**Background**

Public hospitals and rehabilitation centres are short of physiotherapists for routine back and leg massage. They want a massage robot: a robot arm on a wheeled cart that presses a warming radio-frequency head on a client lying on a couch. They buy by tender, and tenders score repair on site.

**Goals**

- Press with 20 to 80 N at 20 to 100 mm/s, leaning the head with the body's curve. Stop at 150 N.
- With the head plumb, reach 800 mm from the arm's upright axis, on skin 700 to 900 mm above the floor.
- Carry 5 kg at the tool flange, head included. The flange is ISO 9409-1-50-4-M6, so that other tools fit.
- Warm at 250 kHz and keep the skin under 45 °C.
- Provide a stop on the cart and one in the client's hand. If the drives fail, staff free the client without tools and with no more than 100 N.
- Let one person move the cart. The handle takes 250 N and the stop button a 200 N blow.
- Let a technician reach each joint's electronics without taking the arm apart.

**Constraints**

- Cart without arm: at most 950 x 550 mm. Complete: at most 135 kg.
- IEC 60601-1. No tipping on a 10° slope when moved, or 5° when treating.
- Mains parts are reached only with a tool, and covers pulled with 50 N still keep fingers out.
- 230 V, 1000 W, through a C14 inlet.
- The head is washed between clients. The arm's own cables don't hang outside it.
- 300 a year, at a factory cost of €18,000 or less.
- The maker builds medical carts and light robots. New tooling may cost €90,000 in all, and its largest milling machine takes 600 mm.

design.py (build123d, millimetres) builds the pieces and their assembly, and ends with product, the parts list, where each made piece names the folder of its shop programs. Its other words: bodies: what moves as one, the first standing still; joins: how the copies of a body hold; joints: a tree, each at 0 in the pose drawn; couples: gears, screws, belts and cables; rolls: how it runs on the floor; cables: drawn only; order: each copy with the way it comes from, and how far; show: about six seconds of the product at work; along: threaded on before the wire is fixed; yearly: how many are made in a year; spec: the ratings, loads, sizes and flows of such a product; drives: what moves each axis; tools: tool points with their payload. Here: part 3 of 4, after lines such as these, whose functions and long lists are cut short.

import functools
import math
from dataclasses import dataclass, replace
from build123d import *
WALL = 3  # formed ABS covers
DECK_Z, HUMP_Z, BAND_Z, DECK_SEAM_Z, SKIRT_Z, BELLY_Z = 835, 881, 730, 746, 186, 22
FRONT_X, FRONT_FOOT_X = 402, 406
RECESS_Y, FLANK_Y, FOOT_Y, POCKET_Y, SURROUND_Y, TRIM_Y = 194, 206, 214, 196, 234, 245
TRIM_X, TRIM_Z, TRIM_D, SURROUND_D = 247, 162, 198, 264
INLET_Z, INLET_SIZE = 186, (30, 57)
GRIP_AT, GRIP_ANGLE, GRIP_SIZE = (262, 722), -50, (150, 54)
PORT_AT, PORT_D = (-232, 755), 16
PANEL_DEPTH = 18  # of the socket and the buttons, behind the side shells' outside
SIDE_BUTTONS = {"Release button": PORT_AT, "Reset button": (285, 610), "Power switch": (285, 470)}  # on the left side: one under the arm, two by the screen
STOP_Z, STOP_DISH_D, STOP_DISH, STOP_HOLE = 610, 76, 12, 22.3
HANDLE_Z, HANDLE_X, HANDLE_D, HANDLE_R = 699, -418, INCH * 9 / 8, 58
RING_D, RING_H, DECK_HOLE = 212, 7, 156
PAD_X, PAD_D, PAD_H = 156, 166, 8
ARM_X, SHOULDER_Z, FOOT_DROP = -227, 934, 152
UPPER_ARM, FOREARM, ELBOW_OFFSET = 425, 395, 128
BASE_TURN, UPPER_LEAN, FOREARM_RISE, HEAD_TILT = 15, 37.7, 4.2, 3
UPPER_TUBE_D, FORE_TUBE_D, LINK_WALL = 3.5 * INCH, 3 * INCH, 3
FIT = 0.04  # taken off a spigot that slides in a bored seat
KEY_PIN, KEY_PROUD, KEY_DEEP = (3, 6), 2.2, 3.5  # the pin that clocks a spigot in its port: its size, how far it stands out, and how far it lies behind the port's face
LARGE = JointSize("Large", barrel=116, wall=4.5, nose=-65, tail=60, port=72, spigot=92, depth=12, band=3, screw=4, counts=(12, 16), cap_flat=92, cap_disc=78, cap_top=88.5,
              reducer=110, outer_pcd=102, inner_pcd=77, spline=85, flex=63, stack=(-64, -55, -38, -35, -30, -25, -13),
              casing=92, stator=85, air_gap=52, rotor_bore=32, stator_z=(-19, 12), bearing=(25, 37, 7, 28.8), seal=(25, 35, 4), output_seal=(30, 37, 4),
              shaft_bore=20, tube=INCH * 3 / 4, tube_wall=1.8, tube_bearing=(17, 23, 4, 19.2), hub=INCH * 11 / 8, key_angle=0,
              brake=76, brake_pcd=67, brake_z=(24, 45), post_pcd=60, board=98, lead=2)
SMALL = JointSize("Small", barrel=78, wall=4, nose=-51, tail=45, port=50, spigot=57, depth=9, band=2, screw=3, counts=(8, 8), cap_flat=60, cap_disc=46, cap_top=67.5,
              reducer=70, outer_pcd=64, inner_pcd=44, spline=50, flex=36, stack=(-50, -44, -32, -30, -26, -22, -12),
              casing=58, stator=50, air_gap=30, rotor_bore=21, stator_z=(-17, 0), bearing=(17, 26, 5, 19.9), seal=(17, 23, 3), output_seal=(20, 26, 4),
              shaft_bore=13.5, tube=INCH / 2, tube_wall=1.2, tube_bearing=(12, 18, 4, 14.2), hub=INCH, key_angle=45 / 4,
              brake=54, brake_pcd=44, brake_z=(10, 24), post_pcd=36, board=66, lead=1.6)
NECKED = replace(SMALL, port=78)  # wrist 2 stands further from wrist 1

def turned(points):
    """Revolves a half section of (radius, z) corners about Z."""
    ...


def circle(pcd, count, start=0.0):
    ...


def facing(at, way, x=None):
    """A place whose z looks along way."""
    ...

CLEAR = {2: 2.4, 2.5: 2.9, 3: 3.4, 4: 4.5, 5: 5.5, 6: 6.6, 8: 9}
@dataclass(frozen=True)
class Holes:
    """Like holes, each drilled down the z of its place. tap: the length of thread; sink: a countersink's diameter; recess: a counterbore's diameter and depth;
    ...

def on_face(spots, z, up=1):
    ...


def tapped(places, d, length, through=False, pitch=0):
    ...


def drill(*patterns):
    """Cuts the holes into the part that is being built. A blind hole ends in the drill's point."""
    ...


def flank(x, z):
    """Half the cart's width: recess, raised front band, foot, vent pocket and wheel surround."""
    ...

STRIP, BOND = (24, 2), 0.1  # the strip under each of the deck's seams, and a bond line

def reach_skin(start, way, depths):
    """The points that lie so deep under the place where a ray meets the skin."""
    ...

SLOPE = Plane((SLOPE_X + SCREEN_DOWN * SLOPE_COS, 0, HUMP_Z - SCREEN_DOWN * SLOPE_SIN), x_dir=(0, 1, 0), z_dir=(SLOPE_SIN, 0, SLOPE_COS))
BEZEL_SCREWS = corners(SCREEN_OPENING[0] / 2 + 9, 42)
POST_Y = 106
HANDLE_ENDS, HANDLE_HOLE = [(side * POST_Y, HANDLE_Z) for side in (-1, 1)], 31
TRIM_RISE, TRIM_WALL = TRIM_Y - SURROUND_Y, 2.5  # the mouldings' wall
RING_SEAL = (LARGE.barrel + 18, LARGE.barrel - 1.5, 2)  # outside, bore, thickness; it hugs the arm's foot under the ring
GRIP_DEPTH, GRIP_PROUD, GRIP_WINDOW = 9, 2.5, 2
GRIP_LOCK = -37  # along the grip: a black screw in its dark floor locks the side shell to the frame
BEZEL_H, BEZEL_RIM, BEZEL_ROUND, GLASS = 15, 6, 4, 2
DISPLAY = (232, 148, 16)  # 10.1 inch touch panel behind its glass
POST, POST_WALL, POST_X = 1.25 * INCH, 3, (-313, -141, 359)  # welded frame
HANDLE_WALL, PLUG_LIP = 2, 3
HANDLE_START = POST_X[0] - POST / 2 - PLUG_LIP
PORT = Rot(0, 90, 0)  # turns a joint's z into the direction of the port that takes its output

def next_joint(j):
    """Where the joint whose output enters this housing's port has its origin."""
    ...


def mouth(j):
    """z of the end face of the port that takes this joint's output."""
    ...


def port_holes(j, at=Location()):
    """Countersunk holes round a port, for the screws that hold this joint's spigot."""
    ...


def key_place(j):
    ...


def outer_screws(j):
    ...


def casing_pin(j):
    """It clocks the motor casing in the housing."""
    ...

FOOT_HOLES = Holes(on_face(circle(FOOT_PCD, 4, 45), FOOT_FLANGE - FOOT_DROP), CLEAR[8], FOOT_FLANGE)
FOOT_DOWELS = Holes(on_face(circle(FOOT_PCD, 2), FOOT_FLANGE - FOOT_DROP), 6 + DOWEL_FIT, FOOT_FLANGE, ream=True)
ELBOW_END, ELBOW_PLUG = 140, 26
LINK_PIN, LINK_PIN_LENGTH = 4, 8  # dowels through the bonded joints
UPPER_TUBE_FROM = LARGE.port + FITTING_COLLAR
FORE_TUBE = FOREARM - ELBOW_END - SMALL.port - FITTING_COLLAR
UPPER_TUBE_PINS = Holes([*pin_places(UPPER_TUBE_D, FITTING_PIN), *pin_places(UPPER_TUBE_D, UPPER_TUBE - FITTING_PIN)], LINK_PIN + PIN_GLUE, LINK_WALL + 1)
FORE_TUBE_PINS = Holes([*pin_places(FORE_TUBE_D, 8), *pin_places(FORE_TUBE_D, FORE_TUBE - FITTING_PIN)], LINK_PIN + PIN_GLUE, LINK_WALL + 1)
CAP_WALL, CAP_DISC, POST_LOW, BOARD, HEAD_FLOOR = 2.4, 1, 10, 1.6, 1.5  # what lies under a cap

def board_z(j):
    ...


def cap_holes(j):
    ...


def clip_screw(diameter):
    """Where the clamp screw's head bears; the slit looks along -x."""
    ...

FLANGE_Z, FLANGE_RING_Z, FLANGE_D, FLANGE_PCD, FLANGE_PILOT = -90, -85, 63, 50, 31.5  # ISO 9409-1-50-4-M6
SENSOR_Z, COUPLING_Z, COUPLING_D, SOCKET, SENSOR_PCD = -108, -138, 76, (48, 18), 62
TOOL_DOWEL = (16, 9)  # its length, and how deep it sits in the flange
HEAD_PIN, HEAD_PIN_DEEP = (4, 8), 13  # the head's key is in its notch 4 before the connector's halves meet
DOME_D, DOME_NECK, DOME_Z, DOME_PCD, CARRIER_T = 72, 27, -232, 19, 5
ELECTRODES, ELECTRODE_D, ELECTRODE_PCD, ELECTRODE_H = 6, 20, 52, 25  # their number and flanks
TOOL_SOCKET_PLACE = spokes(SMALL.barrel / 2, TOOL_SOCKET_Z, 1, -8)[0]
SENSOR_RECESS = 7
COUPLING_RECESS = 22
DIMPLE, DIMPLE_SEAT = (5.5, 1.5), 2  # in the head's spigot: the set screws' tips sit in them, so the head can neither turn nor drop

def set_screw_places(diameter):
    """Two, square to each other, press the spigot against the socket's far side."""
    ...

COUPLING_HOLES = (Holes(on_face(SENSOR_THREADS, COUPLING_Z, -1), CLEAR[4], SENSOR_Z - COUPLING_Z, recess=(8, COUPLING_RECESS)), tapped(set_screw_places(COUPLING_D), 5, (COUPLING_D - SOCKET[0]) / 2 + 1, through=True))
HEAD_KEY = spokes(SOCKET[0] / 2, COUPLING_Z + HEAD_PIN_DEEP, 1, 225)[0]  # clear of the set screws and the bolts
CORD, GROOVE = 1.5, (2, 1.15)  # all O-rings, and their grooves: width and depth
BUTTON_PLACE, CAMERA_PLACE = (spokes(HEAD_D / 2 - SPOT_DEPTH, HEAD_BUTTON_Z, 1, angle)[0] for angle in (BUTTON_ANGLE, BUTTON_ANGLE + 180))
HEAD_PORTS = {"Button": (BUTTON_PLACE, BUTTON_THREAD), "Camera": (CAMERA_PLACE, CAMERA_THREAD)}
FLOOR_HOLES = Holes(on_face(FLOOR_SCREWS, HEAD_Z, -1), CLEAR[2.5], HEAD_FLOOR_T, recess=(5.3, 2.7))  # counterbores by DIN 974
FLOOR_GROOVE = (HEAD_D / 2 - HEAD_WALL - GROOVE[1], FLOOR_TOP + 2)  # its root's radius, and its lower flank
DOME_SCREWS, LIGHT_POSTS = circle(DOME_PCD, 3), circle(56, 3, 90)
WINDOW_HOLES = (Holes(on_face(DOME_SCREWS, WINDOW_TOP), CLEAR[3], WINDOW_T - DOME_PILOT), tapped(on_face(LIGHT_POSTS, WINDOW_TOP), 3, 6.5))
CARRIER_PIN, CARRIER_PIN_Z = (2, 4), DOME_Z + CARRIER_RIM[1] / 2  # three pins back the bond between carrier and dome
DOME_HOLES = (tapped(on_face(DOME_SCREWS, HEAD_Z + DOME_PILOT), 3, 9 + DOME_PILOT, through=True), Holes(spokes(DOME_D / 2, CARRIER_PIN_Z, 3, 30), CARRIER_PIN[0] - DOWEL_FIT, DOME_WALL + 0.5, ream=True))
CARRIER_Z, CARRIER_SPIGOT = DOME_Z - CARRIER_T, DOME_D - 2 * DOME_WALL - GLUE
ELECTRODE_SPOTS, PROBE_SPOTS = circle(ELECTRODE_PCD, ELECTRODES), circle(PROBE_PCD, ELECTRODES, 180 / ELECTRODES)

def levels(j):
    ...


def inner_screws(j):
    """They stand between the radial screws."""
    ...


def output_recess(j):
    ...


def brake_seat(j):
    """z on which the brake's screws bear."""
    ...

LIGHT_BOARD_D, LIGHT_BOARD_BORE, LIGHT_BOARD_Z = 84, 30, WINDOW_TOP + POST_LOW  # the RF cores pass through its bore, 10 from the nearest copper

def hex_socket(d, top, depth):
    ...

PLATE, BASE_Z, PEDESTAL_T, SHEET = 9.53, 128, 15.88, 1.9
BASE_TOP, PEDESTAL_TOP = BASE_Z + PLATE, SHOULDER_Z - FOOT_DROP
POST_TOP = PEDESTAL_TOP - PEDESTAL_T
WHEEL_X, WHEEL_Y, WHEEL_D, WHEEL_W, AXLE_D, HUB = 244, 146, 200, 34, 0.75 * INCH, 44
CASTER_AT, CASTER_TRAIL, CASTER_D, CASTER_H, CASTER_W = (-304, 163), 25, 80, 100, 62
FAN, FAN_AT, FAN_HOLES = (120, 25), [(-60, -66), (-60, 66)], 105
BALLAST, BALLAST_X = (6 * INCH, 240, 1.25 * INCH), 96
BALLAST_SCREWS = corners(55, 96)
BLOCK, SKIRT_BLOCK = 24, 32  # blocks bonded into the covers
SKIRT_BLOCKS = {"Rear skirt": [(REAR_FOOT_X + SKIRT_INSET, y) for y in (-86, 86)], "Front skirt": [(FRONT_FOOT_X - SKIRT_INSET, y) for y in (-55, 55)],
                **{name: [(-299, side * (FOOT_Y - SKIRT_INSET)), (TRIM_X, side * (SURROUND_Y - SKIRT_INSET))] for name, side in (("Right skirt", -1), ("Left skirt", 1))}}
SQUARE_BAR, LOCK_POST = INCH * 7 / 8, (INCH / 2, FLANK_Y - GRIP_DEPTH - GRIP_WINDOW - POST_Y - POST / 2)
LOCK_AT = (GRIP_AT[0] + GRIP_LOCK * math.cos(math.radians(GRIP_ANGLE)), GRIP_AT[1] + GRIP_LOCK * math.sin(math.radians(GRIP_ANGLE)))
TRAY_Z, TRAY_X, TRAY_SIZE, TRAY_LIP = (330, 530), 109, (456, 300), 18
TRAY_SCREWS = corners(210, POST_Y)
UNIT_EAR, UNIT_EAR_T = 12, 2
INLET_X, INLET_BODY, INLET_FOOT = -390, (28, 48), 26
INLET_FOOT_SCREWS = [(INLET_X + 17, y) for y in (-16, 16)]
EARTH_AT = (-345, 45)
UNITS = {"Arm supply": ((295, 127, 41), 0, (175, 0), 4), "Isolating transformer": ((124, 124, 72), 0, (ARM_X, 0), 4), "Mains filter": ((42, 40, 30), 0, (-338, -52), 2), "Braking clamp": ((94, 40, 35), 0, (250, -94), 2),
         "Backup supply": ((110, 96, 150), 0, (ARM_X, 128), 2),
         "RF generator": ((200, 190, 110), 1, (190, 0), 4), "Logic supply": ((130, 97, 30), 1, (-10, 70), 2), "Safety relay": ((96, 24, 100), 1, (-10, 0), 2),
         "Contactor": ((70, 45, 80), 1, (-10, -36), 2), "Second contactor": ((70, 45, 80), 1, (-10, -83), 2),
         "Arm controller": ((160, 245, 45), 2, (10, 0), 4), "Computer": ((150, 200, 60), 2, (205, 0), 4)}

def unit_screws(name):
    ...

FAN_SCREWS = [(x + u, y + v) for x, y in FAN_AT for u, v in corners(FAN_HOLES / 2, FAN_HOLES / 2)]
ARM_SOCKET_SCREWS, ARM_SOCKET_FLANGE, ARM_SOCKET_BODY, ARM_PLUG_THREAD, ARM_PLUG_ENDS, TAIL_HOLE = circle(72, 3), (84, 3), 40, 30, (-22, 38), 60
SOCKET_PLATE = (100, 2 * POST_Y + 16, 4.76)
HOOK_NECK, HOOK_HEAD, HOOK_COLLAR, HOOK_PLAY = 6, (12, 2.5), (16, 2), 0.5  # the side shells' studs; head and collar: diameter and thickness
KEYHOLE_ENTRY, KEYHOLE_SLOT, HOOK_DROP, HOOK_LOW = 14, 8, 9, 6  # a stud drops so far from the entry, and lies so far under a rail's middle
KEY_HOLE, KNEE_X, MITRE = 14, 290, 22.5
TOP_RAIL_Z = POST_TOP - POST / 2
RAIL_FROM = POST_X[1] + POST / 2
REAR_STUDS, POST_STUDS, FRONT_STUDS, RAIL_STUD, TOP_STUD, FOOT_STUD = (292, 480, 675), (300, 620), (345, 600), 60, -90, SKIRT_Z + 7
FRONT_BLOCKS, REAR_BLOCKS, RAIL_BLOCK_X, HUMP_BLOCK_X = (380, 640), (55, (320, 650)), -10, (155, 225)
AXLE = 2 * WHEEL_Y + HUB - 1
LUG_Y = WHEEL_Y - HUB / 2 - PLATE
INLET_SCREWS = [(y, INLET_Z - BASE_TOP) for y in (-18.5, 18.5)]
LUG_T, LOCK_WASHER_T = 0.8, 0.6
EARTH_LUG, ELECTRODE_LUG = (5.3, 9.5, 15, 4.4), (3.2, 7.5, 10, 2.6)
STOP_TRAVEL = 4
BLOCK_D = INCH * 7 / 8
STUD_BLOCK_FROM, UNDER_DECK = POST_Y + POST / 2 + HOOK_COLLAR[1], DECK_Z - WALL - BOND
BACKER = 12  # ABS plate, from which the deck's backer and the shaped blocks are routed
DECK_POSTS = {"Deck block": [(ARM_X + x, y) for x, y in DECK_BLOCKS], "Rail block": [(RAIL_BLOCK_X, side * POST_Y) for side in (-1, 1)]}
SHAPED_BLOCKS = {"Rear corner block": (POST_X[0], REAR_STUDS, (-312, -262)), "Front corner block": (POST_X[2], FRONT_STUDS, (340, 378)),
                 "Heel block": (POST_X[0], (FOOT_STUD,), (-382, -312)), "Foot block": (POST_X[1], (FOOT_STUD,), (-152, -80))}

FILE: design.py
SHAPED_BLOCK_HOLE = tapped([facing((0, 0, BACKER / 2), (0, -1, 0))], 5, 16)


def shaped_block_outline(name):
    """In plan, with the stud's seat at the origin."""
    (post, heights, (start, end)), half = SHAPED_BLOCKS[name], BLOCK_D / 2
    bed = [reach_skin((x, POST_Y, heights[0] + BACKER / 2), (0, 1, 0), [WALL + BOND])[0] for x in (start, (start + end) / 2, end)]
    rear, middle, front = (Vector(p.X - post, p.Y - STUD_BLOCK_FROM) for p in bed)
    with BuildSketch() as flat:
        with BuildLine():
            Line(rear, front) if abs(rear.Y - front.Y) < 0.01 else ThreePointArc(rear, middle, front)
            Polyline(rear, *([(rear.X, rear.Y - 10)] if rear.X < -half else []), (-half, 0), (half, 0), *([(front.X, front.Y - 10)] if front.X > half else []), front)
        make_face()
        fillet(flat.vertices(), 2)
    return flat.sketch


def shaped_block(name):
    with BuildPart() as block:
        extrude(shaped_block_outline(name), amount=BACKER, dir=(0, 0, 1))
        drill(SHAPED_BLOCK_HOLE)
    return block.part


def make_heel_block():
    return shaped_block("Heel block")


def make_foot_block():
    return shaped_block("Foot block")


def make_rear_corner_block():
    return shaped_block("Rear corner block")


def make_front_corner_block():
    return shaped_block("Front corner block")


SKIRT_BLOCK_HOLE = Holes(on_face([(0, 0)], SQUARE_BAR), CLEAR[5], SQUARE_BAR)


def make_skirt_block():
    with BuildPart() as block:
        Box(SKIRT_BLOCK, SQUARE_BAR, SQUARE_BAR, align=(Align.CENTER, Align.CENTER, Align.MIN))
        drill(SKIRT_BLOCK_HOLE)
    return block.part


def make_hook_stud():
    """It screws into a block above z = 0. Its collar lies on a tube's wall, and the bevel under its head draws it in behind that wall."""
    (collar, thick), (head, high), r = HOOK_COLLAR, HOOK_HEAD, HOOK_NECK / 2
    under = -thick - POST_WALL - HOOK_PLAY
    with BuildPart() as stud:
        turned([(0, under - high), (head / 2, under - high, 0.6), (head / 2, under, 1), (r, under), (r, -thick), (collar / 2, -thick, 0.3), (collar / 2, 0), (2.5, 0), (2.5, 12, 0.5), (0, 12)])
        hex_socket(4, under - high, -3)
    return stud.part


PLUG_HOLE = tapped(on_face([(0, 0)], PLUG_LIP), 8, PLUG_LIP + 14, through=True)


def plug_section():
    r = HANDLE_D / 2
    return [(0, -14), (r - HANDLE_WALL - 0.15, -14, 1), (r - HANDLE_WALL - 0.15, 0), (r - 0.3, 0), (r - 0.3, PLUG_LIP, 0.3), (0, PLUG_LIP)]


def make_handle_plug():
    with BuildPart() as plug:
        turned(plug_section())
        drill(PLUG_HOLE)
    return plug.part


SHOULDER = Pos(ARM_X, 0, SHOULDER_Z)  # each joint has two frames on its axis: its output's and its housing's
OUT1, HOUSE1 = SHOULDER, SHOULDER * Rot(0, 0, BASE_TURN - 90)
OUT2 = HOUSE1 * next_joint(LARGE)
HOUSE2 = OUT2 * Rot(0, 0, 180 + UPPER_LEAN)
HOUSE3 = HOUSE2 * Pos(UPPER_ARM, 0, 0) * Rot(0, 180, 0)
OUT3 = HOUSE3 * Rot(0, 0, -90 + UPPER_LEAN - FOREARM_RISE)
ELBOW = OUT3 * Pos(0, 0, -ELBOW_OFFSET)
HOUSE4 = ELBOW * Pos(FOREARM, 0, 0) * Rot(0, 180, 0)
OUT4 = HOUSE4 * Rot(0, 0, 180 - FOREARM_RISE)
HOUSE5 = OUT4 * next_joint(NECKED).inverse()
OUT5 = HOUSE5 * Rot(0, 0, -90 - HEAD_TILT)
HOUSE6 = OUT5 * next_joint(SMALL).inverse()
OUT6 = HOUSE6 * Rot(0, 0, 15)

# ================================================================ where each copy stands, what joins it, and the order of assembly
PLACES, BODIES, JOINS = {}, {"frame": []}, []
HERE, X, Y, Z = Location(), Vector(1, 0, 0), Vector(0, 1, 0), Vector(0, 0, 1)
SIDES = (-1, 1)


def stand(piece, body, *places):
    """Notes copies of a piece on a body, and gives their names."""
    before = len(PLACES.setdefault(piece, []))
    PLACES[piece] += places
    names = [f"{piece}-{before + k + 1}" for k in range(len(places))]
    BODIES.setdefault(body, []).extend(names)
    return names


def join(kind, copies, *others):
    JOINS.extend([a, b, kind] for a in copies for some in others for b in some)


def point(frame, *xyz):
    return (frame * Pos(*xyz)).position


def axis(frame, way=Z):
    return point(frame, *way) - frame.position


def put(copies, way=None, travel=40):
    return {"put": list(copies), **({"from": tuple(way), "travel": travel} if way is not None else {})}


def driven(piece, body, places, travel=20):
    """Steps for screws or pins, each of which comes in down its own z."""
    names, ways = stand(piece, body, *places), [axis(place) for place in places]
    return [put(names, ways[0], travel)] if all((w - ways[0]).length < 1e-6 for w in ways) else [put([name], w, travel) for name, w in zip(names, ways)]


def unit(name, steps, way, travel):
    """Steps that build a group aside and then bring it in."""
    return [{"group": name, "steps": steps}, put([f"@{name}"], way, travel)]


def within(frame, places, lift=0.0):
    return [frame * place * Pos(0, 0, lift) for place in places]


# ---------------------------------------------------------------- the welded frame
def upright(x, y):
    return facing((x, y, BASE_TOP), X, Z)


STOP_RAIL_Z = STOP_Z + 45  # it backs the front panel against a blow on the stop button
base = stand("Base plate", "frame", Pos(0, 0, BASE_Z))
rear_posts, middle_posts, front_posts = (stand(name, "frame", *(upright(x, s * POST_Y) for s in SIDES)) for name, x in zip(("Rear post", "Middle post", "Front post"), POST_X))
tray_rails = [stand("Tray rail", "frame", *(Pos(RAIL_FROM, s * POST_Y, z - POST / 2) for s in SIDES)) for z in TRAY_Z]
top_rails = stand("Top rail", "frame", *(Pos(RAIL_FROM, s * POST_Y, TOP_RAIL_Z) for s in SIDES))
knees = stand("Knee", "frame", *(facing((KNEE_X, s * POST_Y, TOP_RAIL_Z), X + Z, X - Z) for s in SIDES))
braces = stand("Side brace", "frame", *(Pos(POST_X[0] + POST / 2, s * POST_Y, TRAY_Z[1] - POST / 2) for s in SIDES))
cross_rails = stand("Cross rail", "frame", *(facing((x, POST / 2 - POST_Y, z), X, Y) for x, z in [*((POST_X[0], z) for z in REAR_BLOCKS[1]), (POST_X[2], TRAY_Z[1] - POST / 2), (POST_X[2], STOP_RAIL_Z)]))
pedestal, socket_plate = stand("Pedestal plate", "frame", Pos(ARM_X, 0, POST_TOP)), stand("Socket plate", "frame", Pos(ARM_X, 0, TRAY_Z[1]))
lugs = stand("Axle lug", "frame", *(facing((WHEEL_X, y, WHEEL_D / 2), -Y, X) for y in (-LUG_Y, LUG_Y + PLATE)))
CASTERS = [Pos(CASTER_AT[0], s * CASTER_AT[1], 0) for s in SIDES]
bosses = stand("Caster boss", "frame", *(at * Pos(0, 0, CASTER_H) for at in CASTERS))
axle_tube, lock_posts = stand("Axle tube", "frame", facing((WHEEL_X, -LUG_Y, WHEEL_D / 2), Y)), stand("Lock post", "frame", *(facing((LOCK_AT[0], s * (POST_Y + POST / 2), LOCK_AT[1]), Y * s) for s in SIDES))
join("weld", base, rear_posts, middle_posts, front_posts, lugs, bosses)  # MIG fillet welds
join("weld", axle_tube, lugs)
join("weld", socket_plate, braces)
join("weld", pedestal, rear_posts, middle_posts)

join("weld", cross_rails[:2], rear_posts)
join("weld", cross_rails[2:], front_posts)
for k in (0, 1):
    join("weld", [tray_rails[0][k], tray_rails[1][k]], [middle_posts[k], front_posts[k]])
    join("weld", [braces[k]], [rear_posts[k], middle_posts[k]])
    join("weld", [top_rails[k]], [middle_posts[k], knees[k], lock_posts[k]])
    join("weld", [knees[k]], [front_posts[k]])
ORDER = [put(base), put(lugs + bosses, -Z), put(axle_tube, -Z), put(rear_posts + middle_posts + front_posts, Z), put(tray_rails[0], Z), put(tray_rails[1] + braces, Z), put(cross_rails, Z),
         put(top_rails, Z), put(lock_posts[:1], -Y), put(lock_posts[1:], Y), put(knees, X + Z), put(socket_plate, Z), put(pedestal, Z)]
TRAY_SPOTS = [(TRAY_X + x, y) for x, y in TRAY_SCREWS]
for z, rails in zip(TRAY_Z, tray_rails):
    rivet_nuts = stand("Rivet nut", "frame", *on_face(TRAY_SPOTS, z))
    join("crimp", rails[:1], rivet_nuts[:2])
    join("crimp", rails[1:], rivet_nuts[2:])
    ORDER += [put(rivet_nuts, Z, 15)]

# ---------------------------------------------------------------- running gear and ballast
JOINTS, WHEELS = [], []
ORDER += [put(stand("Ballast", "frame", Pos(BALLAST_X, 0, BASE_Z)), -Z)]
BALLAST_PLACES = on_face([(BALLAST_X + x, y) for x, y in BALLAST_SCREWS], BASE_TOP)
ORDER += driven("Ballast washer", "frame", BALLAST_PLACES) + driven("Screw M8x25", "frame", within(HERE, BALLAST_PLACES, 1.6), 30)
for s, side in zip(SIDES, ("right", "left")):
    at = facing((WHEEL_X, s * WHEEL_Y, WHEEL_D / 2), Y * s)
    wheel = stand("Wheel", f"{side} wheel", at)
    ORDER += [put(wheel + stand("Wheel hub", "frame", at), -Z, 110)]
    JOINTS += [{"name": f"{side} wheel", "type": "hinge", "on": "frame", "moves": f"{side} wheel", "at": tuple(at.position), "axis": tuple(Y)}]
    WHEELS += [[f"{side} wheel", *wheel]]
ORDER += [put(stand("Axle", "frame", facing((WHEEL_X, 0, WHEEL_D / 2), Y)), Y, AXLE + 10)]
AXLE_ENDS = [facing((WHEEL_X, s * (WHEEL_Y + HUB / 2), WHEEL_D / 2), Y * s) for s in SIDES]
ORDER += driven("Axle washer", "frame", AXLE_ENDS) + driven("Screw M8x16", "frame", within(HERE, AXLE_ENDS, 2))
for at, side in zip(CASTERS, ("right", "left")):
    hub = at * facing((-CASTER_TRAIL, 0, CASTER_D / 2), Y)
    wheels = stand("Caster wheels", f"{side} caster wheels", hub)
    # The pedal and its lock work inside the bought caster; it rides on the fork
    ORDER += [put(stand("Caster stem", "frame", at) + stand("Caster fork", f"{side} caster", at) + stand("Caster pedal", f"{side} caster", at) + wheels, -Z)]
    JOINTS += [{"name": f"{side} swivel", "type": "hinge", "on": "frame", "moves": f"{side} caster", "at": tuple(at.position), "axis": tuple(Z)},
               {"name": f"{side} caster wheels", "type": "hinge", "on": f"{side} caster", "moves": f"{side} caster wheels", "at": tuple(hub.position), "axis": tuple(Y)}]
    WHEELS += [[f"{side} caster wheels", *wheels]]

# ---------------------------------------------------------------- electrics in the cart
LEVEL_Z = (BASE_TOP, *(z + SHEET for z in TRAY_Z))


def mount_units(level):
    steps = []
    for name, (_, on, (x, y), _) in UNITS.items():
        if on == level:
            steps += [put(stand(name.replace("Second c", "C"), "frame", Pos(x, y, LEVEL_Z[level])), Z)]
            steps += driven("Screw M4x6" if level else "Screw M4x10", "frame", on_face(unit_screws(name), LEVEL_Z[level] + UNIT_EAR_T), UNITS[name][0][2] + 15)
    return steps


ORDER += mount_units(0) + [put(stand("Fan", "frame", *on_face(FAN_AT, BASE_TOP)), Z, 60)] + driven("Screw M4x30", "frame", on_face(FAN_SCREWS, BASE_TOP + FAN[1]), 35)
for name, lift in (("Earth lock washer", 0), ("Earth lug", LOCK_WASHER_T), ("Earth screw", LOCK_WASHER_T + LUG_T)):
    ORDER += driven(name, "frame", on_face([EARTH_AT], BASE_TOP + lift))
INLET = facing((INLET_X, 0, INLET_Z), -X, -Y)
ORDER += unit("inlet", [put(stand("Inlet bracket", "frame", Pos(INLET_X, 0, BASE_TOP))), put(stand("Mains inlet", "frame", INLET), -X),
                        *driven("Screw M3x8", "frame", [facing((INLET_X + SHEET, y, INLET_Z), X) for y, _ in INLET_SCREWS])], Z, 40)
ORDER += driven("Screw M4x10", "frame", on_face(INLET_FOOT_SCREWS, BASE_TOP + SHEET), 11)
ARM_SOCKET = Pos(ARM_X, 0, TRAY_Z[1] + SOCKET_PLATE[2])
ORDER += [put(stand("Arm socket", "frame", ARM_SOCKET), Z), *driven("Screw M4x10", "frame", within(ARM_SOCKET, on_face(ARM_SOCKET_SCREWS, ARM_SOCKET_FLANGE[1])))]
for level, z in enumerate(TRAY_Z, 1):
    tray, nuts = stand("Tray", "frame", Pos(TRAY_X, 0, z)), stand("Clinch nut", "frame", *on_face([spot for name in UNITS if UNITS[name][1] == level for spot in unit_screws(name)], z, -1))
    join("press", tray, nuts)
    ORDER += unit(f"tray {level}", [put(tray), put(nuts, -Z, 10), *mount_units(level)], -Y, 320)
    ORDER[-1] = {"put": ORDER[-1]["put"], "path": [(0, 0, 5), (0, -320, 0)]}  # lifted over the rails
    ORDER += driven("Screw M5x12", "frame", on_face(TRAY_SPOTS, z + SHEET), 130)


# ---------------------------------------------------------------- covers
def bonded(piece, cover, places, way):
    """The step that bonds pieces to a cover. A fixture holds them in place, and the adhesive takes up the cover's scatter."""
    names = stand(piece, "frame", *places)
    join("glue", names, cover)
    return put(names, way, 20)


for name, way in (("Rear skirt", -X), ("Front skirt", X), ("Right skirt", -Y), ("Left skirt", Y)):
    skirt, spots = stand(name, "frame", HERE), SKIRT_BLOCKS[name]
    steps = [put(skirt), bonded("Skirt block", skirt, [Pos(x, y, BASE_TOP) * Rot(0, 0, 90 * way.Y) for x, y in spots], -way)]
    if way.Y:
        steps += [bonded("Wheel trim", skirt, [facing((TRIM_X, way.Y * (SURROUND_Y + BOND), TRIM_Z), way)], way)]
    ORDER += unit(name.lower(), steps, way, 120) + driven("Screw M5x30", "frame", on_face(spots, BASE_TOP + SQUARE_BAR), 200)

REAR_SEATS = [facing((POST_X[0] - POST / 2, s * REAR_BLOCKS[0], z), -X) for s in SIDES for z in REAR_BLOCKS[1]]
FRONT_SEATS = [facing((POST_X[2] + POST / 2, s * y, z), X) for s in SIDES for y, z in [*((POST_Y, z) for z in FRONT_BLOCKS), (REAR_BLOCKS[0], STOP_RAIL_Z)]]
THROUGH_TUBE = Pos(0, 0, -POST) * Rot(180, 0, 0)
rear_panel, front_panel, deck = (stand(name, "frame", HERE) for name in ("Rear panel", "Front panel", "Deck"))
ORDER += unit("rear panel", [put(rear_panel), bonded("Panel block", rear_panel, REAR_SEATS, X)], -X, 120) + driven("Screw M5x45", "frame", [at * THROUGH_TUBE for at in REAR_SEATS], 48)
handle, plugs = stand("Handle", "frame", HERE), stand("Handle plug", "frame", *(facing((HANDLE_START, y, z), X) for y, z in HANDLE_ENDS))
join("weld", handle, plugs)  # TIG, polished over
ORDER += unit("handle", [put(handle), put(plugs, X)], -X, 60) + driven("Screw M8x16", "frame", [facing((POST_X[0] - POST / 2 + POST_WALL, y, z), X) for y, z in HANDLE_ENDS], 48)
STOP = facing((FRONT_X - STOP_DISH, 0, STOP_Z), X)
stop_button = stand("Stop button", "frame", STOP) + stand("Stop mushroom", "stop mushroom", STOP)
ORDER += unit("front panel", [put(front_panel), bonded("Panel block", front_panel, FRONT_SEATS, -X), put(stop_button, X, 55), put(stand("Stop button nut", "frame", STOP * Pos(0, 0, -WALL)), -X, 50)], X, 120)
ORDER += driven("Screw M5x45", "frame", [at * THROUGH_TUBE for at in FRONT_SEATS], 48)
JOINTS += [{"name": "stop button", "type": "slide", "on": "frame", "moves": "stop mushroom", "at": tuple(STOP.position), "axis": tuple(-X), "range": [0, STOP_TRAVEL], "holds_by": stop_button}]

DECK_SEATS, RAIL_SEATS, HUMP_SEATS = on_face(DECK_POSTS["Deck block"], PEDESTAL_TOP), on_face(DECK_POSTS["Rail block"], POST_TOP), on_face([(x, s * POST_Y) for x in HUMP_BLOCK_X for s in SIDES], POST_TOP)
bezel, screen = (stand(name, "frame", SLOPE.offset(BOND / 2).location) for name in ("Screen bezel", "Touch screen"))
join("glue", bezel, screen)
backer = bonded("Deck backer", deck, [Pos(0, 0, UNDER_DECK - BACKER)], -Z)
ORDER += unit("deck", [put(deck), backer, bonded("Deck block", deck + backer["put"], DECK_SEATS, -Z), bonded("Rail block", deck + backer["put"], RAIL_SEATS, -Z),
                       bonded("Hump block", deck, HUMP_SEATS, -Z), bonded("Hump pad", deck, [Pos(PAD_X, 0, HUMP_Z + BOND)], Z),
                       bonded("Right seam strip", deck, [HERE], -Z), bonded("Left seam strip", deck, [HERE], -Z),
                       put(bezel, SLOPE.z_dir), *driven("Screw M4x10", "frame", within(SLOPE.location, on_face(BEZEL_SCREWS, -WALL, -1)), 12), put(screen, SLOPE.z_dir)], Z, 160)
ORDER += driven("Screw M5x30", "frame", [at * Pos(0, 0, -PEDESTAL_T) * Rot(180, 0, 0) for at in DECK_SEATS], 32) + driven("Screw M5x45", "frame", [at * THROUGH_TUBE for at in RAIL_SEATS + HUMP_SEATS], 48)

# ---------------------------------------------------------------- the arm
COUPLES, DRIVES, LEADS = [], [], []
RATIO = 100
SCREW = {"Large": dict(outer="Screw M4x40", inner="Screw M4x30", brake="Screw M3x20", radial="Countersunk screw M4x16"),
         "Small": dict(outer="Screw M3x30", inner="Screw M3x20", brake="Screw M2.5x16", radial="Countersunk screw M3x16")}
# N m: the reducers' ratings at 2000 rpm, which the motors give at 67 % efficiency, and the controller's limit.
# At full reach with sensor and head, the shoulder holds 80 and the first wrist joint 5; pressing on the client relieves the shoulder.
# With 5 kg in all, centred within the manual's limit, they hold 107 and just under 10: the shoulder is over its rating and under its peak, so for a short time only.
TORQUE = {"Large": (87, 150), "Small": (10, 28)}
# All screws of the arm and the running gear are set with threadlocker, and the output flanges with flange sealant.


def pressed_pins(piece, into, body, places):
    """Steps for dowels that are pressed into a piece, each down the z of its place."""
    steps = driven(piece, body, places, 10)
    join("press", into, *(step["put"] for step in steps))
    return steps


def keyed(into, body, place, piece="Key pin", pin=KEY_PIN):
    return pressed_pins(piece, into, body, [place * Pos(0, 0, KEY_PROUD - pin[1])])


def build_joint(name, j, shell, house, out, on, output, span):
    """One joint module: its housing is on body on, its output flange on body output. Gives the steps that build it."""
    size, z, rotor, up = j.name, levels(j), f"{name} rotor", axis(house)
    part = lambda piece, body=on, at=house: stand(f"{size} {piece}", body, at)
    lift = lambda height: house * Pos(0, 0, height)
    bearing = lambda height: part("bearing outer ring", on, lift(height)) + part("bearing inner ring", rotor, lift(height))
    casing, stator, plate, shaft, magnets = part("motor casing"), part("stator"), part("bearing plate"), part("motor shaft", rotor), part("rotor", rotor)
    front_bearing, rear_bearing, seal, shim = bearing(z.front_bearing), bearing(z.rear_bearing), part("lip seal", on, lift(z.seal)), part("shim", on, lift(z.rear_bearing + j.bearing[2]))
    cam, flexspline, flange, tube = part("wave generator", rotor), part("flexspline"), part("output flange", output, out), part("centre tube", output, out)
    spline, hub, motor_ring, output_ring = part("circular spline", output, out), part("brake hub", rotor), part("motor encoder ring", rotor), part("output encoder ring", output, out)
    tube_bearing = part("tube bearing outer ring", rotor, lift(z.tube_bearing)) + part("tube bearing inner ring", output, out * Pos(0, 0, z.tube_bearing))
    output_seal = part("output seal", output, out * on_face([(0, 0)], j.stack[0], -1)[0])
    lid, disc, posts = part("cap"), part("cap disc", on, lift(j.cap_top - CAP_DISC)), circle(j.post_pcd, 3, 60)
    low_bush, high_bush = (part("cable bush", output, out * on_face([(0, 0)], height, way)[0]) for height, way in zip(z.tube, (-1, 1)))
    for kind, a, b in (("glue", casing, stator), ("glue", shaft, magnets + cam + hub), ("glue", hub, motor_ring), ("press", shaft, front_bearing[1:] + rear_bearing[1:]), ("press", plate, seal),
                       ("glue", tube, flange + output_ring + low_bush + high_bush), ("press", tube, tube_bearing[1:]), ("press", flange, output_seal),
                       ("glue", lid, disc)):  # the disc is self-adhesive, and peels off the cap's screws
        join(kind, a, b)
    steps = [put(stand(shell, on, house)),
             *unit(f"{name} casing", [put(casing), *keyed(casing, on, house * on_face(casing_pin(j), j.stack[5])[0]), put(shim, -up, 70), put(stator, -up, 55)], -up, 100),
             *unit(f"{name} shaft", [put(shaft), put(magnets, up, 75), put(rear_bearing, up, 45), put(front_bearing, -up, 45)], -up, 125),  # a sleeve presses each on by its inner ring
             *unit(f"{name} plate", [put(plate), put(seal, -up, 15)], -up, 55),
             put(part("O-ring", on, lift(j.stack[3] - GROOVE[1] / 2)), -up),
             put(flexspline + cam + part("outer race") + part("inner race", output, out) + spline, -up),
             *driven(SCREW[size]["outer"], on, within(house, on_face(outer_screws(j), j.stack[1] + 1, -1)), 55),
             *unit(f"{name} output", [put(flange), *keyed(flange, output, out * key_place(j)), put(tube, up, 20), put(output_seal, up, 135), put(low_bush, -up, 15)], -up, 140),
             *driven(SCREW[size]["inner"], output, within(out, on_face(inner_screws(j), mouth(j) - j.depth + output_recess(j), -1)), 35),
             *unit(f"{name} hub", [put(hub), put(motor_ring, up, 10)], up, 45),
             put(tube_bearing, up, 25), put(output_ring, up), put(high_bush, up),
             put(part("brake") + part("brake disc", rotor), up, 45),
             *driven(SCREW[size]["brake"], on, within(house, on_face(circle(j.brake_pcd, 3), brake_seat(j))), 45),
             put(part("encoder read head"), up),
             *driven("Standoff M3x10", on, within(house, on_face(posts, board_z(j) - POST_LOW)), 30),
             put(part("drive board", on, lift(board_z(j))), up),
             *driven("Standoff M3x27", on, within(house, on_face(posts, board_z(j) + BOARD))),
             put(lid, up), *driven("Countersunk screw M3x8", on, within(house, cap_holes(j).places)), put(disc, up)]
    carried = name in ("base", "shoulder")  # these two turn their own housings
    parent, child = (output, on) if carried else (on, output)
    JOINTS.extend([{"name": name, "type": "hinge", "on": parent, "moves": child, "at": tuple(house.position), "axis": tuple(up), "range": span},
                   {"name": rotor, "type": "hinge", "on": on, "moves": rotor, "at": tuple(house.position), "axis": tuple(up)}])
    COUPLES.append({"follows": rotor, "drive": name, "ratio": -(RATIO + 1) if carried else RATIO + 1, "between": cam + (flexspline if carried else spline), "unit": True})
    DRIVES.append({"joint": name, "by": stator + magnets, "rated": TORQUE[size][0], "peak": TORQUE[size][1], "speed": 180, "brake": True})
    LEADS.append((j, house, on))
    return steps


def lock_port(j, at, body, sleeve):
    """Steps for the radial screws of a port, and the band that is stretched over them."""
    return [*driven(SCREW[j.name]["radial"], body, within(at, port_holes(j).places)), {"put": stand(sleeve, body, at), "in_place": "opened"}]  # a closed ring: it waits on the link and is rolled into its seat


def pinned(tube, plugs, at, body, pins):
    """Two pins at each end of a tube: pressed into the plug, and bonded in the tube's wall."""
    names = [f"Link pin-{len(PLACES.get('Link pin', [])) + k + 1}" for k in range(len(pins.places))]
    join("press", plugs[:1], names[:2])
    join("press", plugs[1:], names[2:])
    join("glue", tube, names)
    return driven("Link pin", body, within(at, pins.places, -LINK_PIN_LENGTH - 0.1), 12)


def clipped(piece, diameter, on, body, at, way, travel):
    clip = stand(piece, body, at)
    join("clamp", clip, on)
    return [put(clip, way, travel), *driven("Clip screw", body, [at * clip_screw(diameter)], 15)]


def about(centre, swing):
    """The controller keeps the arm clear of itself and of the cart."""
    return [round(centre - swing, 1), round(centre + swing, 1)]


ELBOW_BEND = 90 + UPPER_LEAN - FOREARM_RISE
foot, dowels = stand("Arm foot", "frame", OUT1), stand("Foot dowel", "frame", *within(OUT1, FOOT_DOWELS.places, -24))
join("press", pedestal, dowels)
arm_ring = stand("Arm ring", "frame", Pos(ARM_X, 0, DECK_Z + BOND))
join("glue", arm_ring, deck)
ORDER += [put(dowels, Z, 80), put(foot, Z, 80), *driven("Screw M8x25", "frame", within(OUT1, FOOT_HOLES.places), 80),
          *unit("arm ring", [put(arm_ring), bonded("Arm ring seal", arm_ring, [Pos(ARM_X, 0, DECK_Z + RING_H - TRIM_WALL - RING_SEAL[2])], -Z)], Z, 40)]
ARM_STEPS = build_joint("base", LARGE, "Large housing", HOUSE1, OUT1, "shoulder", "frame", about(-BASE_TURN, 175))  # the arm is built on a bench
ARM_STEPS += unit("shoulder joint", build_joint("shoulder", LARGE, "Large housing", HOUSE2, OUT2, "upper arm", "shoulder", about(-UPPER_LEAN, 175)), axis(OUT2), 20) + lock_port(LARGE, OUT2, "shoulder", "Large band")

UPPER_AT, UPPER_WAY = HOUSE2 * PORT * Pos(0, 0, UPPER_TUBE_FROM), axis(HOUSE2, X)
UPPER_ENDS = [house * next_joint(LARGE) for house in (HOUSE2, HOUSE3)]
upper_tube, upper_fittings = stand("Upper arm tube", "upper arm", UPPER_AT), stand("Upper arm fitting", "upper arm", *UPPER_ENDS)
join("glue", upper_tube, upper_fittings)
ARM_STEPS += unit("upper arm", [put(upper_tube), *clipped("Upper arm clip", UPPER_TUBE_D, upper_tube, "upper arm", UPPER_AT * Pos(0, 0, 36), -UPPER_WAY, 55), put(upper_fittings[:1], -UPPER_WAY), put(upper_fittings[1:], UPPER_WAY),
                            *pinned(upper_tube, upper_fittings, UPPER_AT, "upper arm", UPPER_TUBE_PINS),
                            *(step for end, at in zip(upper_fittings, UPPER_ENDS) for step in keyed([end], "upper arm", at * key_place(LARGE)))], UPPER_WAY, 20) + lock_port(LARGE, UPPER_ENDS[0], "upper arm", "Arm collar")
ARM_STEPS += unit("elbow joint", build_joint("elbow", LARGE, "Large housing", HOUSE3, OUT3, "upper arm", "forearm", about(-ELBOW_BEND, 160)), UPPER_WAY, 20) + lock_port(LARGE, UPPER_ENDS[1], "upper arm", "Arm collar")

FORE_AT, FORE_WAY, FORE_END = ELBOW * PORT * Pos(0, 0, ELBOW_END), axis(ELBOW, X), HOUSE4 * next_joint(SMALL)
FOREARM_CLIPS = [(16, 3, 180), (80, -10, 0), (138, 6, 180)]  # along the tube, round it, and turned over; their screws lie inboard
elbow, fore_tube, fore_fitting = stand("Elbow", "forearm", ELBOW), stand("Forearm tube", "forearm", FORE_AT), stand("Forearm fitting", "forearm", FORE_END)
join("glue", fore_tube, elbow, fore_fitting)
ARM_STEPS += unit("forearm", [put(elbow), put(fore_tube, FORE_WAY), put(fore_fitting, FORE_WAY), *pinned(fore_tube, elbow + fore_fitting, FORE_AT, "forearm", FORE_TUBE_PINS),
                          *(step for z, turn, over in FOREARM_CLIPS for step in clipped("Forearm clip", FORE_TUBE_D, fore_tube, "forearm", FORE_AT * Pos(0, 0, z) * Rot(0, 0, turn) * Rot(over, 0, 0), FORE_WAY, FORE_TUBE + 30 - z)),
                          *keyed(fore_fitting, "forearm", FORE_END * key_place(SMALL))], -axis(OUT3), 20)
ARM_STEPS += lock_port(LARGE, OUT3, "forearm", "Large band")
ARM_STEPS += unit("wrist 1 joint", build_joint("wrist 1", SMALL, "Wrist housing", HOUSE4, OUT4, "forearm", "inner wrist", about(FOREARM_RISE, 175)), FORE_WAY, 15) + lock_port(SMALL, FORE_END, "forearm", "Small band")
ARM_STEPS += unit("wrist 2 joint", build_joint("wrist 2", SMALL, "Necked housing", HOUSE5, OUT5, "inner wrist", "outer wrist", about(90 + HEAD_TILT, 175)), -axis(OUT4), 15) + lock_port(SMALL, OUT4, "inner wrist", "Small band")
ARM_STEPS += unit("wrist 3 joint", build_joint("wrist 3", SMALL, "Wrist housing", HOUSE6, OUT6, "outer wrist", "tool", about(0, 175)), -axis(OUT5), 15) + lock_port(SMALL, OUT5, "outer wrist", "Small band")
ARM_STEPS += clipped("Wrist clip", SMALL.barrel, ["Small cap-3"], "outer wrist", HOUSE6 * Pos(0, 0, SMALL.tail + 5.5) * Rot(0, 0, 75), axis(HOUSE6), 25)

# ---------------------------------------------------------------- tool stack and head
DOWN, SPRING_WASHER_T = -axis(OUT6), 0.45
tool = lambda piece, *places: stand(piece, "tool", *within(OUT6, places or [HERE]))
tool_screws = lambda piece, places, lift=0, travel=20: driven(piece, "tool", within(OUT6, places, lift), travel)
flange, tool_dowel = tool("Tool flange"), tool("Tool dowel", Pos(FLANGE_PCD / 2, 0, FLANGE_Z + TOOL_DOWEL[1] - TOOL_DOWEL[0]))
coupling, coupling_connector, head_body, head_connector = (tool(name) for name in ("Head coupling", "Coupling connector", "Head body", "Head connector"))
head_floor, window, dome, carrier = (tool(name) for name in ("Head floor", "Head window", "Contact dome", "Electrode carrier"))
electrodes, probes = (tool(name, *on_face(spots, CARRIER_Z)) for name, spots in (("Electrode", ELECTRODE_SPOTS), ("Skin probe", PROBE_SPOTS)))
# Each joint of the contact cluster and the window is filled with medical adhesive, so that the head is washed as a whole.
for a, b in ((coupling, coupling_connector), (head_body, head_connector), (window, head_floor + dome), (carrier, dome + electrodes + probes)):
    join("glue", a, b)
ARM_STEPS += [put(flange, DOWN, 15), *lock_port(SMALL, OUT6, "tool", "Flange band"), *tool_screws("Tool socket", [TOOL_SOCKET_PLACE]), put(tool_dowel, DOWN), put(tool("Force sensor"), DOWN),
              *tool_screws("Screw M6x20", on_face(circle(FLANGE_PCD, 4, 45), SENSOR_Z + SENSOR_RECESS, -1), travel=35), *unit("coupling", [put(coupling), put(coupling_connector, DOWN)], DOWN, 40),
              *tool_screws("Screw M4x16", COUPLING_HOLES[0].places, -COUPLING_RECESS, 45)]
LUG_PLACES = [Rot(0, 0, 360 * k / ELECTRODES) * Pos(ELECTRODE_PCD / 2, 0, DOME_Z) * Rot(0, 0, -90) for k in range(ELECTRODES)]
contacts = [put(carrier), put(probes, DOWN, 15), put(electrodes, DOWN), *tool_screws("Electrode lug", LUG_PLACES), *tool_screws("Electrode washer", LUG_PLACES, LUG_T), *tool_screws("Screw M3x8", LUG_PLACES, LUG_T + SPRING_WASHER_T),
            put(dome, -DOWN, 15), *pressed_pins("Carrier pin", dome, "tool", within(OUT6, DOME_HOLES[1].places, -CARRIER_PIN[1] - 0.05))]
floor = [put(head_floor), put(window, DOWN, 15), put(tool("Head O-ring", Pos(0, 0, FLOOR_GROOVE[1] + GROOVE[0] / 2)), -DOWN, 15), *unit("contacts", contacts, DOWN, 15),
         *tool_screws("Washer M3", WINDOW_HOLES[0].places), *tool_screws("Screw M3x16", WINDOW_HOLES[0].places, 0.5), *tool_screws("Standoff M3x10", WINDOW_HOLES[1].places),
         put(tool("Light board", Pos(0, 0, LIGHT_BOARD_Z)), -DOWN), *tool_screws("Screw M3x8", on_face(LIGHT_POSTS, LIGHT_BOARD_Z + BOARD))]
head = [put(head_body), *keyed(head_body, "tool", OUT6 * HEAD_KEY, "Head key pin", HEAD_PIN), put(head_connector, DOWN, 90),
        *(step for name, (place, _) in HEAD_PORTS.items() for step in tool_screws(f"{name} O-ring", [place], -GROOVE[1] / 2)), *tool_screws("Head button", [BUTTON_PLACE]), *tool_screws("Depth camera", [CAMERA_PLACE]),
        *unit("head floor", floor, DOWN, 35), *tool_screws("Screw M2.5x8", FLOOR_HOLES.places, -FLOOR_HOLES.recess[1])]
ARM_STEPS += unit("head", head, DOWN, 25) + tool_screws("Set screw M5x12", set_screw_places(SOCKET[0] - FIT), 12 - DIMPLE_SEAT)
ORDER += unit("arm", ARM_STEPS, Z, 40) + lock_port(LARGE, OUT1, "frame", "Large band") + [put(stand("Arm plug", "frame", ARM_SOCKET), Z)]

# ---------------------------------------------------------------- the side shells go on last
PANEL_PARTS = {name: facing((x, s * flank(x, z), z), Y * s) for s, parts in zip(SIDES, ({"Hand stop socket": PORT_AT}, SIDE_BUTTONS)) for name, (x, z) in parts.items()}
STUDS = [(TOP_STUD, TOP_RAIL_Z - HOOK_LOW), *((RAIL_STUD, z - POST / 2 - HOOK_LOW) for z in TRAY_Z), *((POST_X[1], z) for z in POST_STUDS)]

SHAPED_STUDS = {name: [(x, z) for z in heights] for name, (x, heights, _) in SHAPED_BLOCKS.items()}
for s, name in zip(SIDES, ("Right shell", "Left shell")):
    shell, way = stand(name, "frame", HERE), Y * s
    grip = facing((GRIP_AT[0], s * (FLANK_Y + BOND), GRIP_AT[1]), way, X) * Rot(0, 0, -s * GRIP_ANGLE)
    seats = lambda spots: [facing((x, s * STUD_BLOCK_FROM, z), way) for x, z in spots]
    steps = [put(shell), rim := bonded("Grip rim", shell, [grip], way), bonded("Grip window", rim["put"], [grip * Pos(0, 0, -GRIP_DEPTH - GRIP_WINDOW - BOND)], -way),
             bonded("Stud block", shell, seats(STUDS), -way),
             *(bonded(block, shell, [Pos(x, s * STUD_BLOCK_FROM, z - s * BACKER / 2) * Rot(90 - 90 * s, 0, 0) for x, z in spots], -way) for block, spots in SHAPED_STUDS.items()),
             put(stand("Hook stud", "frame", *seats(sum(SHAPED_STUDS.values(), STUDS))), -way, 20)]
    for piece, at in PANEL_PARTS.items():
        if at.position.Y * s > 0:
            steps += [put(stand(piece, "frame", at), way, 30), put(stand("Socket nut", "frame", at * Pos(0, 0, -WALL)), -way, 25)]
    ORDER += [{"group": name.lower(), "steps": steps}, {"put": [f"@{name.lower()}"], "path": [(0, 0, HOOK_DROP), tuple(way * 8), tuple(way * 90 + X * 30)]}]  # past the rear panel's edge, in through the keyholes, and down
    ORDER += driven("Lock screw", "frame", [grip * Pos(GRIP_LOCK, 0, -GRIP_DEPTH - BOND)], 30)


# ================================================================ wiring
def cable(d, finish, *legs):
    """A cable along straight runs with bends of 3.2 diameters; each leg is a body and its corners."""
    knots = [(body, Vector(p)) for body, spots in legs for p in spots]
    ways = [(b - a).normalized() for (_, a), (_, b) in zip(knots, knots[1:])]
    through = [(*knots[0], ways[0])]
    for (body, p), before, after in zip(knots[1:], ways, ways[1:]):
        cut = 3.2 * d * math.tan(math.radians(before.get_angle(after)) / 2)
        through += [(body, p - before * cut, before), (body, p + after * cut, after)] if cut > 0.2 else [(body, p, after)]
    return {"d": d, "finish": f"{finish} rubber", "through": [[body, [round(c, 2) for c in p], [round(c, 3) for c in way]] for body, p, way in [*through, (*knots[-1], ways[-1])]]}


def cores(d, colours, body, frame, way, fan=1):
    """Wires that run side by side along one way, given in a frame; at their ends they stand fan times as far apart."""
    spots = [point(frame, *corner) for corner in way]
    runs, wires = [(b - a).normalized() for a, b in zip(spots, spots[1:])], []
    for colour, offset in zip(colours, circle((d + 0.2) / math.sin(math.pi / len(colours)), len(colours))):
        side = Plane((0, 0, 0), z_dir=runs[0]).from_local_coords(offset)
        wire = [spots[0] + side * fan]
        for spot, before, after in zip(spots[1:], runs, runs[1:]):
            mitre = side - before * side.dot(before + after) / before.dot(before + after)
            wire, side = [*wire, spot + mitre], mitre - after * mitre.dot(after)
        wires += [cable(d, colour, (body, [*wire, spots[-1] + side * fan]))]
    return wires


# Five loose strands pass through the joints. All are fine-stranded and have no braid or common jacket, so that they bear the twist.
PLUS, MINUS, BUS, *RF_CORES = STRANDS = range(5)
LANES, BOARD_LANES, COLOUR = circle(5.4, len(STRANDS), 90), (-1.5, 1.5, -5.5, 5, 8), ("red", "black", "yellow", "white", "white")
BUS_D, RF_D = 2.5, 2.2
# The sockets on top of the boards: x, y and turn. On each board, sockets for different duties take different plugs; those of the wrist pass through its centre tubes.
SOCKETS = {"Large": dict(axis_power=(-3, -26, 90), port_power=(35, -5, 270), axis_bus=(6, -24, 270), port_bus=(28, -23, 270), motor=(2, 16, 180), brake=(16, -36, 270), encoders=(16, -13, 180), branch=(-18, -23, 0)),
           "Small": dict(axis_power=(20, -7, 270), port_power=(20, 16, 90), axis_bus=(-22, 14, 270), port_bus=(18, -17, 180), motor=(-6, 12, 180), brake=(0, -12, 270), encoders=(11, 0, 270), branch=(-12, 22, 270)),
           "Head": dict(feed=(9, -26, 180), camera=(-20, 10, 0), button=(20, 7, 270), probes=(-8, -29, 0))}
# Heights over a board: where the wires end in their plugs, and where they cross, 3.6 under the cap. The tallest mated plug stands 17.6, and its core turns over above it.
CONTACT, CROSSING = 8, 23.4


def plug_corners(j, socket, way=0):
    """Where a wire ends in a plug, so far beside its middle, and where it turns over."""
    (x, y, turn), top = SOCKETS[j.name][socket], board_z(j) + BOARD
    return [(x + way * math.cos(math.radians(turn)), y + way * math.sin(math.radians(turn)), top + h) for h in (CONTACT, CROSSING)]


def board_legs(k, kind, lane):
    """In joint k: the corners from the board to the top of the centre tube, and from the board down to the port's axis. lane: the strand's offset in the tube."""
    j, house, body = LEADS[k]
    high, down, (y, z) = board_z(j) + BOARD + CROSSING, j.casing / 2 + 2.5, LANES[kind]
    duty = "bus" if kind == BUS else "power"
    onward = "branch" if (k, duty) in ((2, "power"), (5, "bus")) else f"axis_{duty}"
    plug = lambda socket: [point(house, *corner) for corner in plug_corners(j, socket, {PLUS: 1.5, MINUS: -1.5, BUS: 0}[kind])] if kind <= BUS else []
    return ((body, [*plug(onward), point(house, 0, 0, high) + lane]), (body, [*plug(f"port_{duty}"), point(house, down, BOARD_LANES[kind], high), point(house, down, -y, z)]))


def lane_in(frame, kind):
    return axis(frame, (0, -LANES[kind][0], LANES[kind][1]))


def back(leg):
    return leg[0], leg[1][::-1]


def arm_runs(kind):
    """The legs of each run of one strand: foot to joint 1, from board to board, and joint 6 to the head."""
    lanes = [lane_in(HOUSE1 * Rot(0, -90, 0), kind), lane_in(HOUSE1, kind), axis(ELBOW, (-LANES[kind][1], -LANES[kind][0], 0)), lane_in(HOUSE5, kind), lane_in(HOUSE6, kind), lane_in(HOUSE6 * Rot(0, -90, 0), kind)]
    a, p = zip(*(board_legs(k, kind, lane) for k, lane in enumerate(lanes)))
    crook = ("forearm", [point(ELBOW, -LANES[kind][1], -LANES[kind][0], -LANES[kind][1])])
    return [[back(a[0])], [p[0], back(a[1])], [p[1], back(p[2])], [a[2], crook, back(p[3])], [a[3], back(p[4])], [a[4], back(p[5])], [a[5]]], lanes


def head_socket(name, high=0):
    return *SOCKETS["Head"][name][:2], LIGHT_BOARD_Z + BOARD + CONTACT + high


def terminal(name, along):
    """A way of a unit's terminal strip; along runs from -1 to 1."""
    (length, _, height), level, (x, y), _ = UNITS[name]
    return Vector(x + 0.3 * length * along, y, LEVEL_Z[level] + height)


def wired(d, finish, start, *bends, end=None):
    """A cable in the cart, which rises from one terminal and drops to another."""
    lift = Z * (3.2 * d + 2)
    return cable(d, finish, ("frame", [start, start + lift, *bends, *([end + lift, end] if end else [])]))


def riser(y, start, end, d):
    """Two corners behind the trays, where cables pass from one level to another."""
    return [(TRAY_X - TRAY_SIZE[0] / 2 - 25, y, p.Z + 3.2 * d + 2) for p in (start, end)]


def linked(d, finish, a, b, y=None):
    a, b = terminal(*a), terminal(*b)
    high = max(a.Z, b.Z) + 3.2 * d + 2
    return wired(d, finish, a, *riser(y, a, b, d), end=b) if y is not None else cable(d, finish, ("frame", [a, (a.X, a.Y, high), (b.X, b.Y, high), b]))


# Rails:  mains 100-240 V, 10 A: inlet (fuses, switch) - filter - medical arm supply and isolating transformer; earth to the base plate's screw, and through the welded frame to trays, handle and arm.
#         48 V, 21 A: arm supply - backup supply (battery, 20 A breaker, isolating relay) - two contactors in series in the plus - braking clamp, arm socket and the large drive boards in a chain (1.5 mm2).
#         48 V, 7 A: the fused branch of the elbow's board - the three small drive boards in a chain (0.75 mm2).
#         48 V, 1 A: a fused output straight from the backup supply's battery, ahead of its isolating relay - release button - third core of the tail's bus lead - brake of the base alone; its board doesn't pass that core on.
#         24 V, 6.5 A: backup supply - logic supply - safety relay, arm controller, computer with its screen, both fans.
#         12 V, 0.5 A: the fused branch of the last board, with CAN (0.13 mm2) - force sensor, which ends the bus, tool socket, head connector, light board.   3.3 V, made on each board: encoders, camera, button, probes.
#         RF, 250 kHz, 150 W, floating (type BF): transformer - RF generator - two cores, each insulated for 4 kV in an earthed spiral screen - head connector - lugs of alternate electrodes, 6 apart.
# Each drive board runs its own motor (three wires; 8 A rated and 14 A peak in a large joint, 2 A and 3 A in a small one), brake (pair) and encoders (two shielded leads).
# Each channel of the safety relay runs through two of the hand stop socket's four poles, so an empty socket opens both.
# The stop button and the client's hand stop open both channels of the safety relay. It drops the contactors and the RF generator's enable at once, the brakes close, and only the reset button sets it again.
# The RF is on only while the head presses and moves, and all six probes read under 45 C.
# After a reset, on mains or battery, each motor takes its load before its brake opens, and the first move backs the head 50 off the client.
# If the drives stay dead, a helper latches the release button and swings the arm aside about its upright axis, with both hands free (about 65 N at mid forearm). That needs neither mains nor a controller.
# Shoulder, elbow and wrists have no release: no contact, pressed or stuck, can let the arm fall. The button's second contact lies in the safety relay's loop, so the drives can't start while it is in or welded.
# The power switch holds the backup supply's isolating relay. Off, it parts the battery from drives and logic, so that they are dead and the brakes shut; only the release stays fed.
# When the mains goes (power cut, rocker or plug), an idle arm stays still, and a head that is treating only backs off by 50. The backup supply cuts off all but the release 60 s later (1.3 Wh).
# The controller reads the battery's charge, and starts no treatment under a fifth of it (24 Wh).
CABLES = []
FILTER_IN, INLET_BACK = terminal("Mains filter", -1), point(INLET, 0, 0, -22)
CABLES += [wired(6, "black", FILTER_IN, (FILTER_IN.X + 25, -5, FILTER_IN.Z + 21.2), INLET_BACK + Vector(25, -4, 3), INLET_BACK + Vector(0, -4, 3)),
           cable(3, "#9ab52a", ("frame", [INLET_BACK + Vector(0, 8, -8), (EARTH_AT[0], 8, INLET_Z - 8), (EARTH_AT[0], 8, BASE_TOP + 3), (EARTH_AT[0], EARTH_AT[1] - EARTH_LUG[2], BASE_TOP + 3)])),
           linked(6, "black", ("Mains filter", 1), ("Isolating transformer", -1)), wired(6, "black", terminal("Mains filter", 0), (-290, -76, 205), (-20, -76, 205), end=terminal("Arm supply", -1)),
           linked(4.5, "red", ("Arm supply", -0.8), ("Backup supply", 1), 43), linked(4.5, "red", ("Backup supply", 0.6), ("Logic supply", -1), 70), linked(3, "grey", ("Backup supply", -0.2), ("Arm controller", -0.8), 60),
           linked(5, "black", ("Isolating transformer", 1), ("RF generator", -1), 20),
           linked(4.5, "red", ("Backup supply", 0.2), ("Second contactor", -1), -72), linked(4.5, "red", ("Second contactor", 1), ("Contactor", 1)),
           linked(3, "blue", ("Logic supply", 1), ("Safety relay", 1)), linked(3, "blue", ("Logic supply", -0.3), ("Arm controller", -1), 50), linked(3, "blue", ("Arm controller", 0.6), ("Computer", -0.7)),
           linked(3, "yellow", ("Safety relay", 0), ("Contactor", 0)), linked(3, "yellow", ("Safety relay", 0.3), ("Second contactor", 0.4)), linked(3, "yellow", ("Safety relay", 0.7), ("RF generator", -0.7)),
           linked(4, "grey", ("Arm controller", 1), ("Computer", -1)), linked(4, "grey", ("Arm controller", -0.2), ("RF generator", 0), 35), linked(4, "grey", ("Arm controller", 0.2), ("Safety relay", -0.25), -60),
           linked(4.5, "red", ("Contactor", -0.5), ("Braking clamp", -1), -82)]
for (x, y), along in zip(FAN_AT, (0.1, 0.4)):
    hub, supply = Vector(x, y, BASE_TOP + FAN[1]), terminal("Logic supply", along)
    CABLES += [wired(1.6, colour, hub + Y * gap, *riser(0.55 * y + gap, hub, supply, 1.6), end=supply + Y * gap) for colour, gap in (("red", -1.5), ("black", 1.5))]
RELAY, STOP_BACK, SOCKET_BACK = terminal("Safety relay", -0.5), point(STOP, 0, 0, -46), point(PANEL_PARTS["Hand stop socket"], 0, 0, -PANEL_DEPTH)
CABLES += [wired(4, "grey", terminal("Computer", 0.5), (terminal("Computer", 0.5).X, 0, 690), SLOPE.from_local_coords((0, 0, BEZEL_H - GLASS - DISPLAY[2]))),
           wired(5, "yellow", RELAY, *riser(-20, RELAY, Vector(0, 0, 604), 5), (300, -20, 622), STOP_BACK - X * 20, STOP_BACK),
           wired(5, "yellow", terminal("Safety relay", -1), (-190, -50, RELAY.Z + 18), (PORT_AT[0] + 30, -160, 480), (PORT_AT[0], -150, PORT_AT[1]), SOCKET_BACK)]
RELEASE_BACK, RESET_BACK, POWER_BACK = (point(PANEL_PARTS[name], 0, 0, -PANEL_DEPTH) for name in SIDE_BUTTONS)
CART_SIDE, SHELL_RUN_Y = point(ARM_SOCKET, 0, 0, ARM_PLUG_ENDS[0]), 160  # the buttons' leads run between the trays and the left shell, and unplug from it


def to_shell(d, finish, start, pin, *bends):
    return wired(d, finish, start, *bends, (pin.X, SHELL_RUN_Y, pin.Z), pin)


CABLES += [to_shell(3, "red", terminal("Backup supply", -1), RELEASE_BACK, (RELEASE_BACK.X, SHELL_RUN_Y, 450)),
           cable(3, "red", ("frame", [RELEASE_BACK - X * 4, RELEASE_BACK - X * 4 - Y * 30, CART_SIDE + Vector(-9, 146, -30), CART_SIDE + Vector(0, 14, -30), CART_SIDE + Y * 14])),
           to_shell(3, "yellow", terminal("Safety relay", -0.1), RELEASE_BACK + X * 4, (-200, 30, RELAY.Z + 18), (-200, SHELL_RUN_Y, 470)),
           to_shell(3, "black", terminal("Backup supply", -0.6), POWER_BACK, (-190, SHELL_RUN_Y, 400))]
for along, side in ((-0.85, -3), (-0.7, 3)):
    CABLES += [to_shell(2, "yellow", terminal("Safety relay", along), RESET_BACK + Z * side, (side - 185, 40, RELAY.Z + 12), (side - 185, SHELL_RUN_Y, 470 + side))]
for d, finish, source, way, rise in ((4.5, "red", terminal("Contactor", -1), -8, 17), (5, "white", terminal("RF generator", -0.4), 7, 40)):
    CABLES += [cable(d, finish, ("frame", [source, source + Z * rise, (ARM_X, way, source.Z + rise), CART_SIDE + Y * way]))]
BUS_OUT, UNDER_SOCKET = terminal("Arm controller", -0.6), CART_SIDE - Z * 40
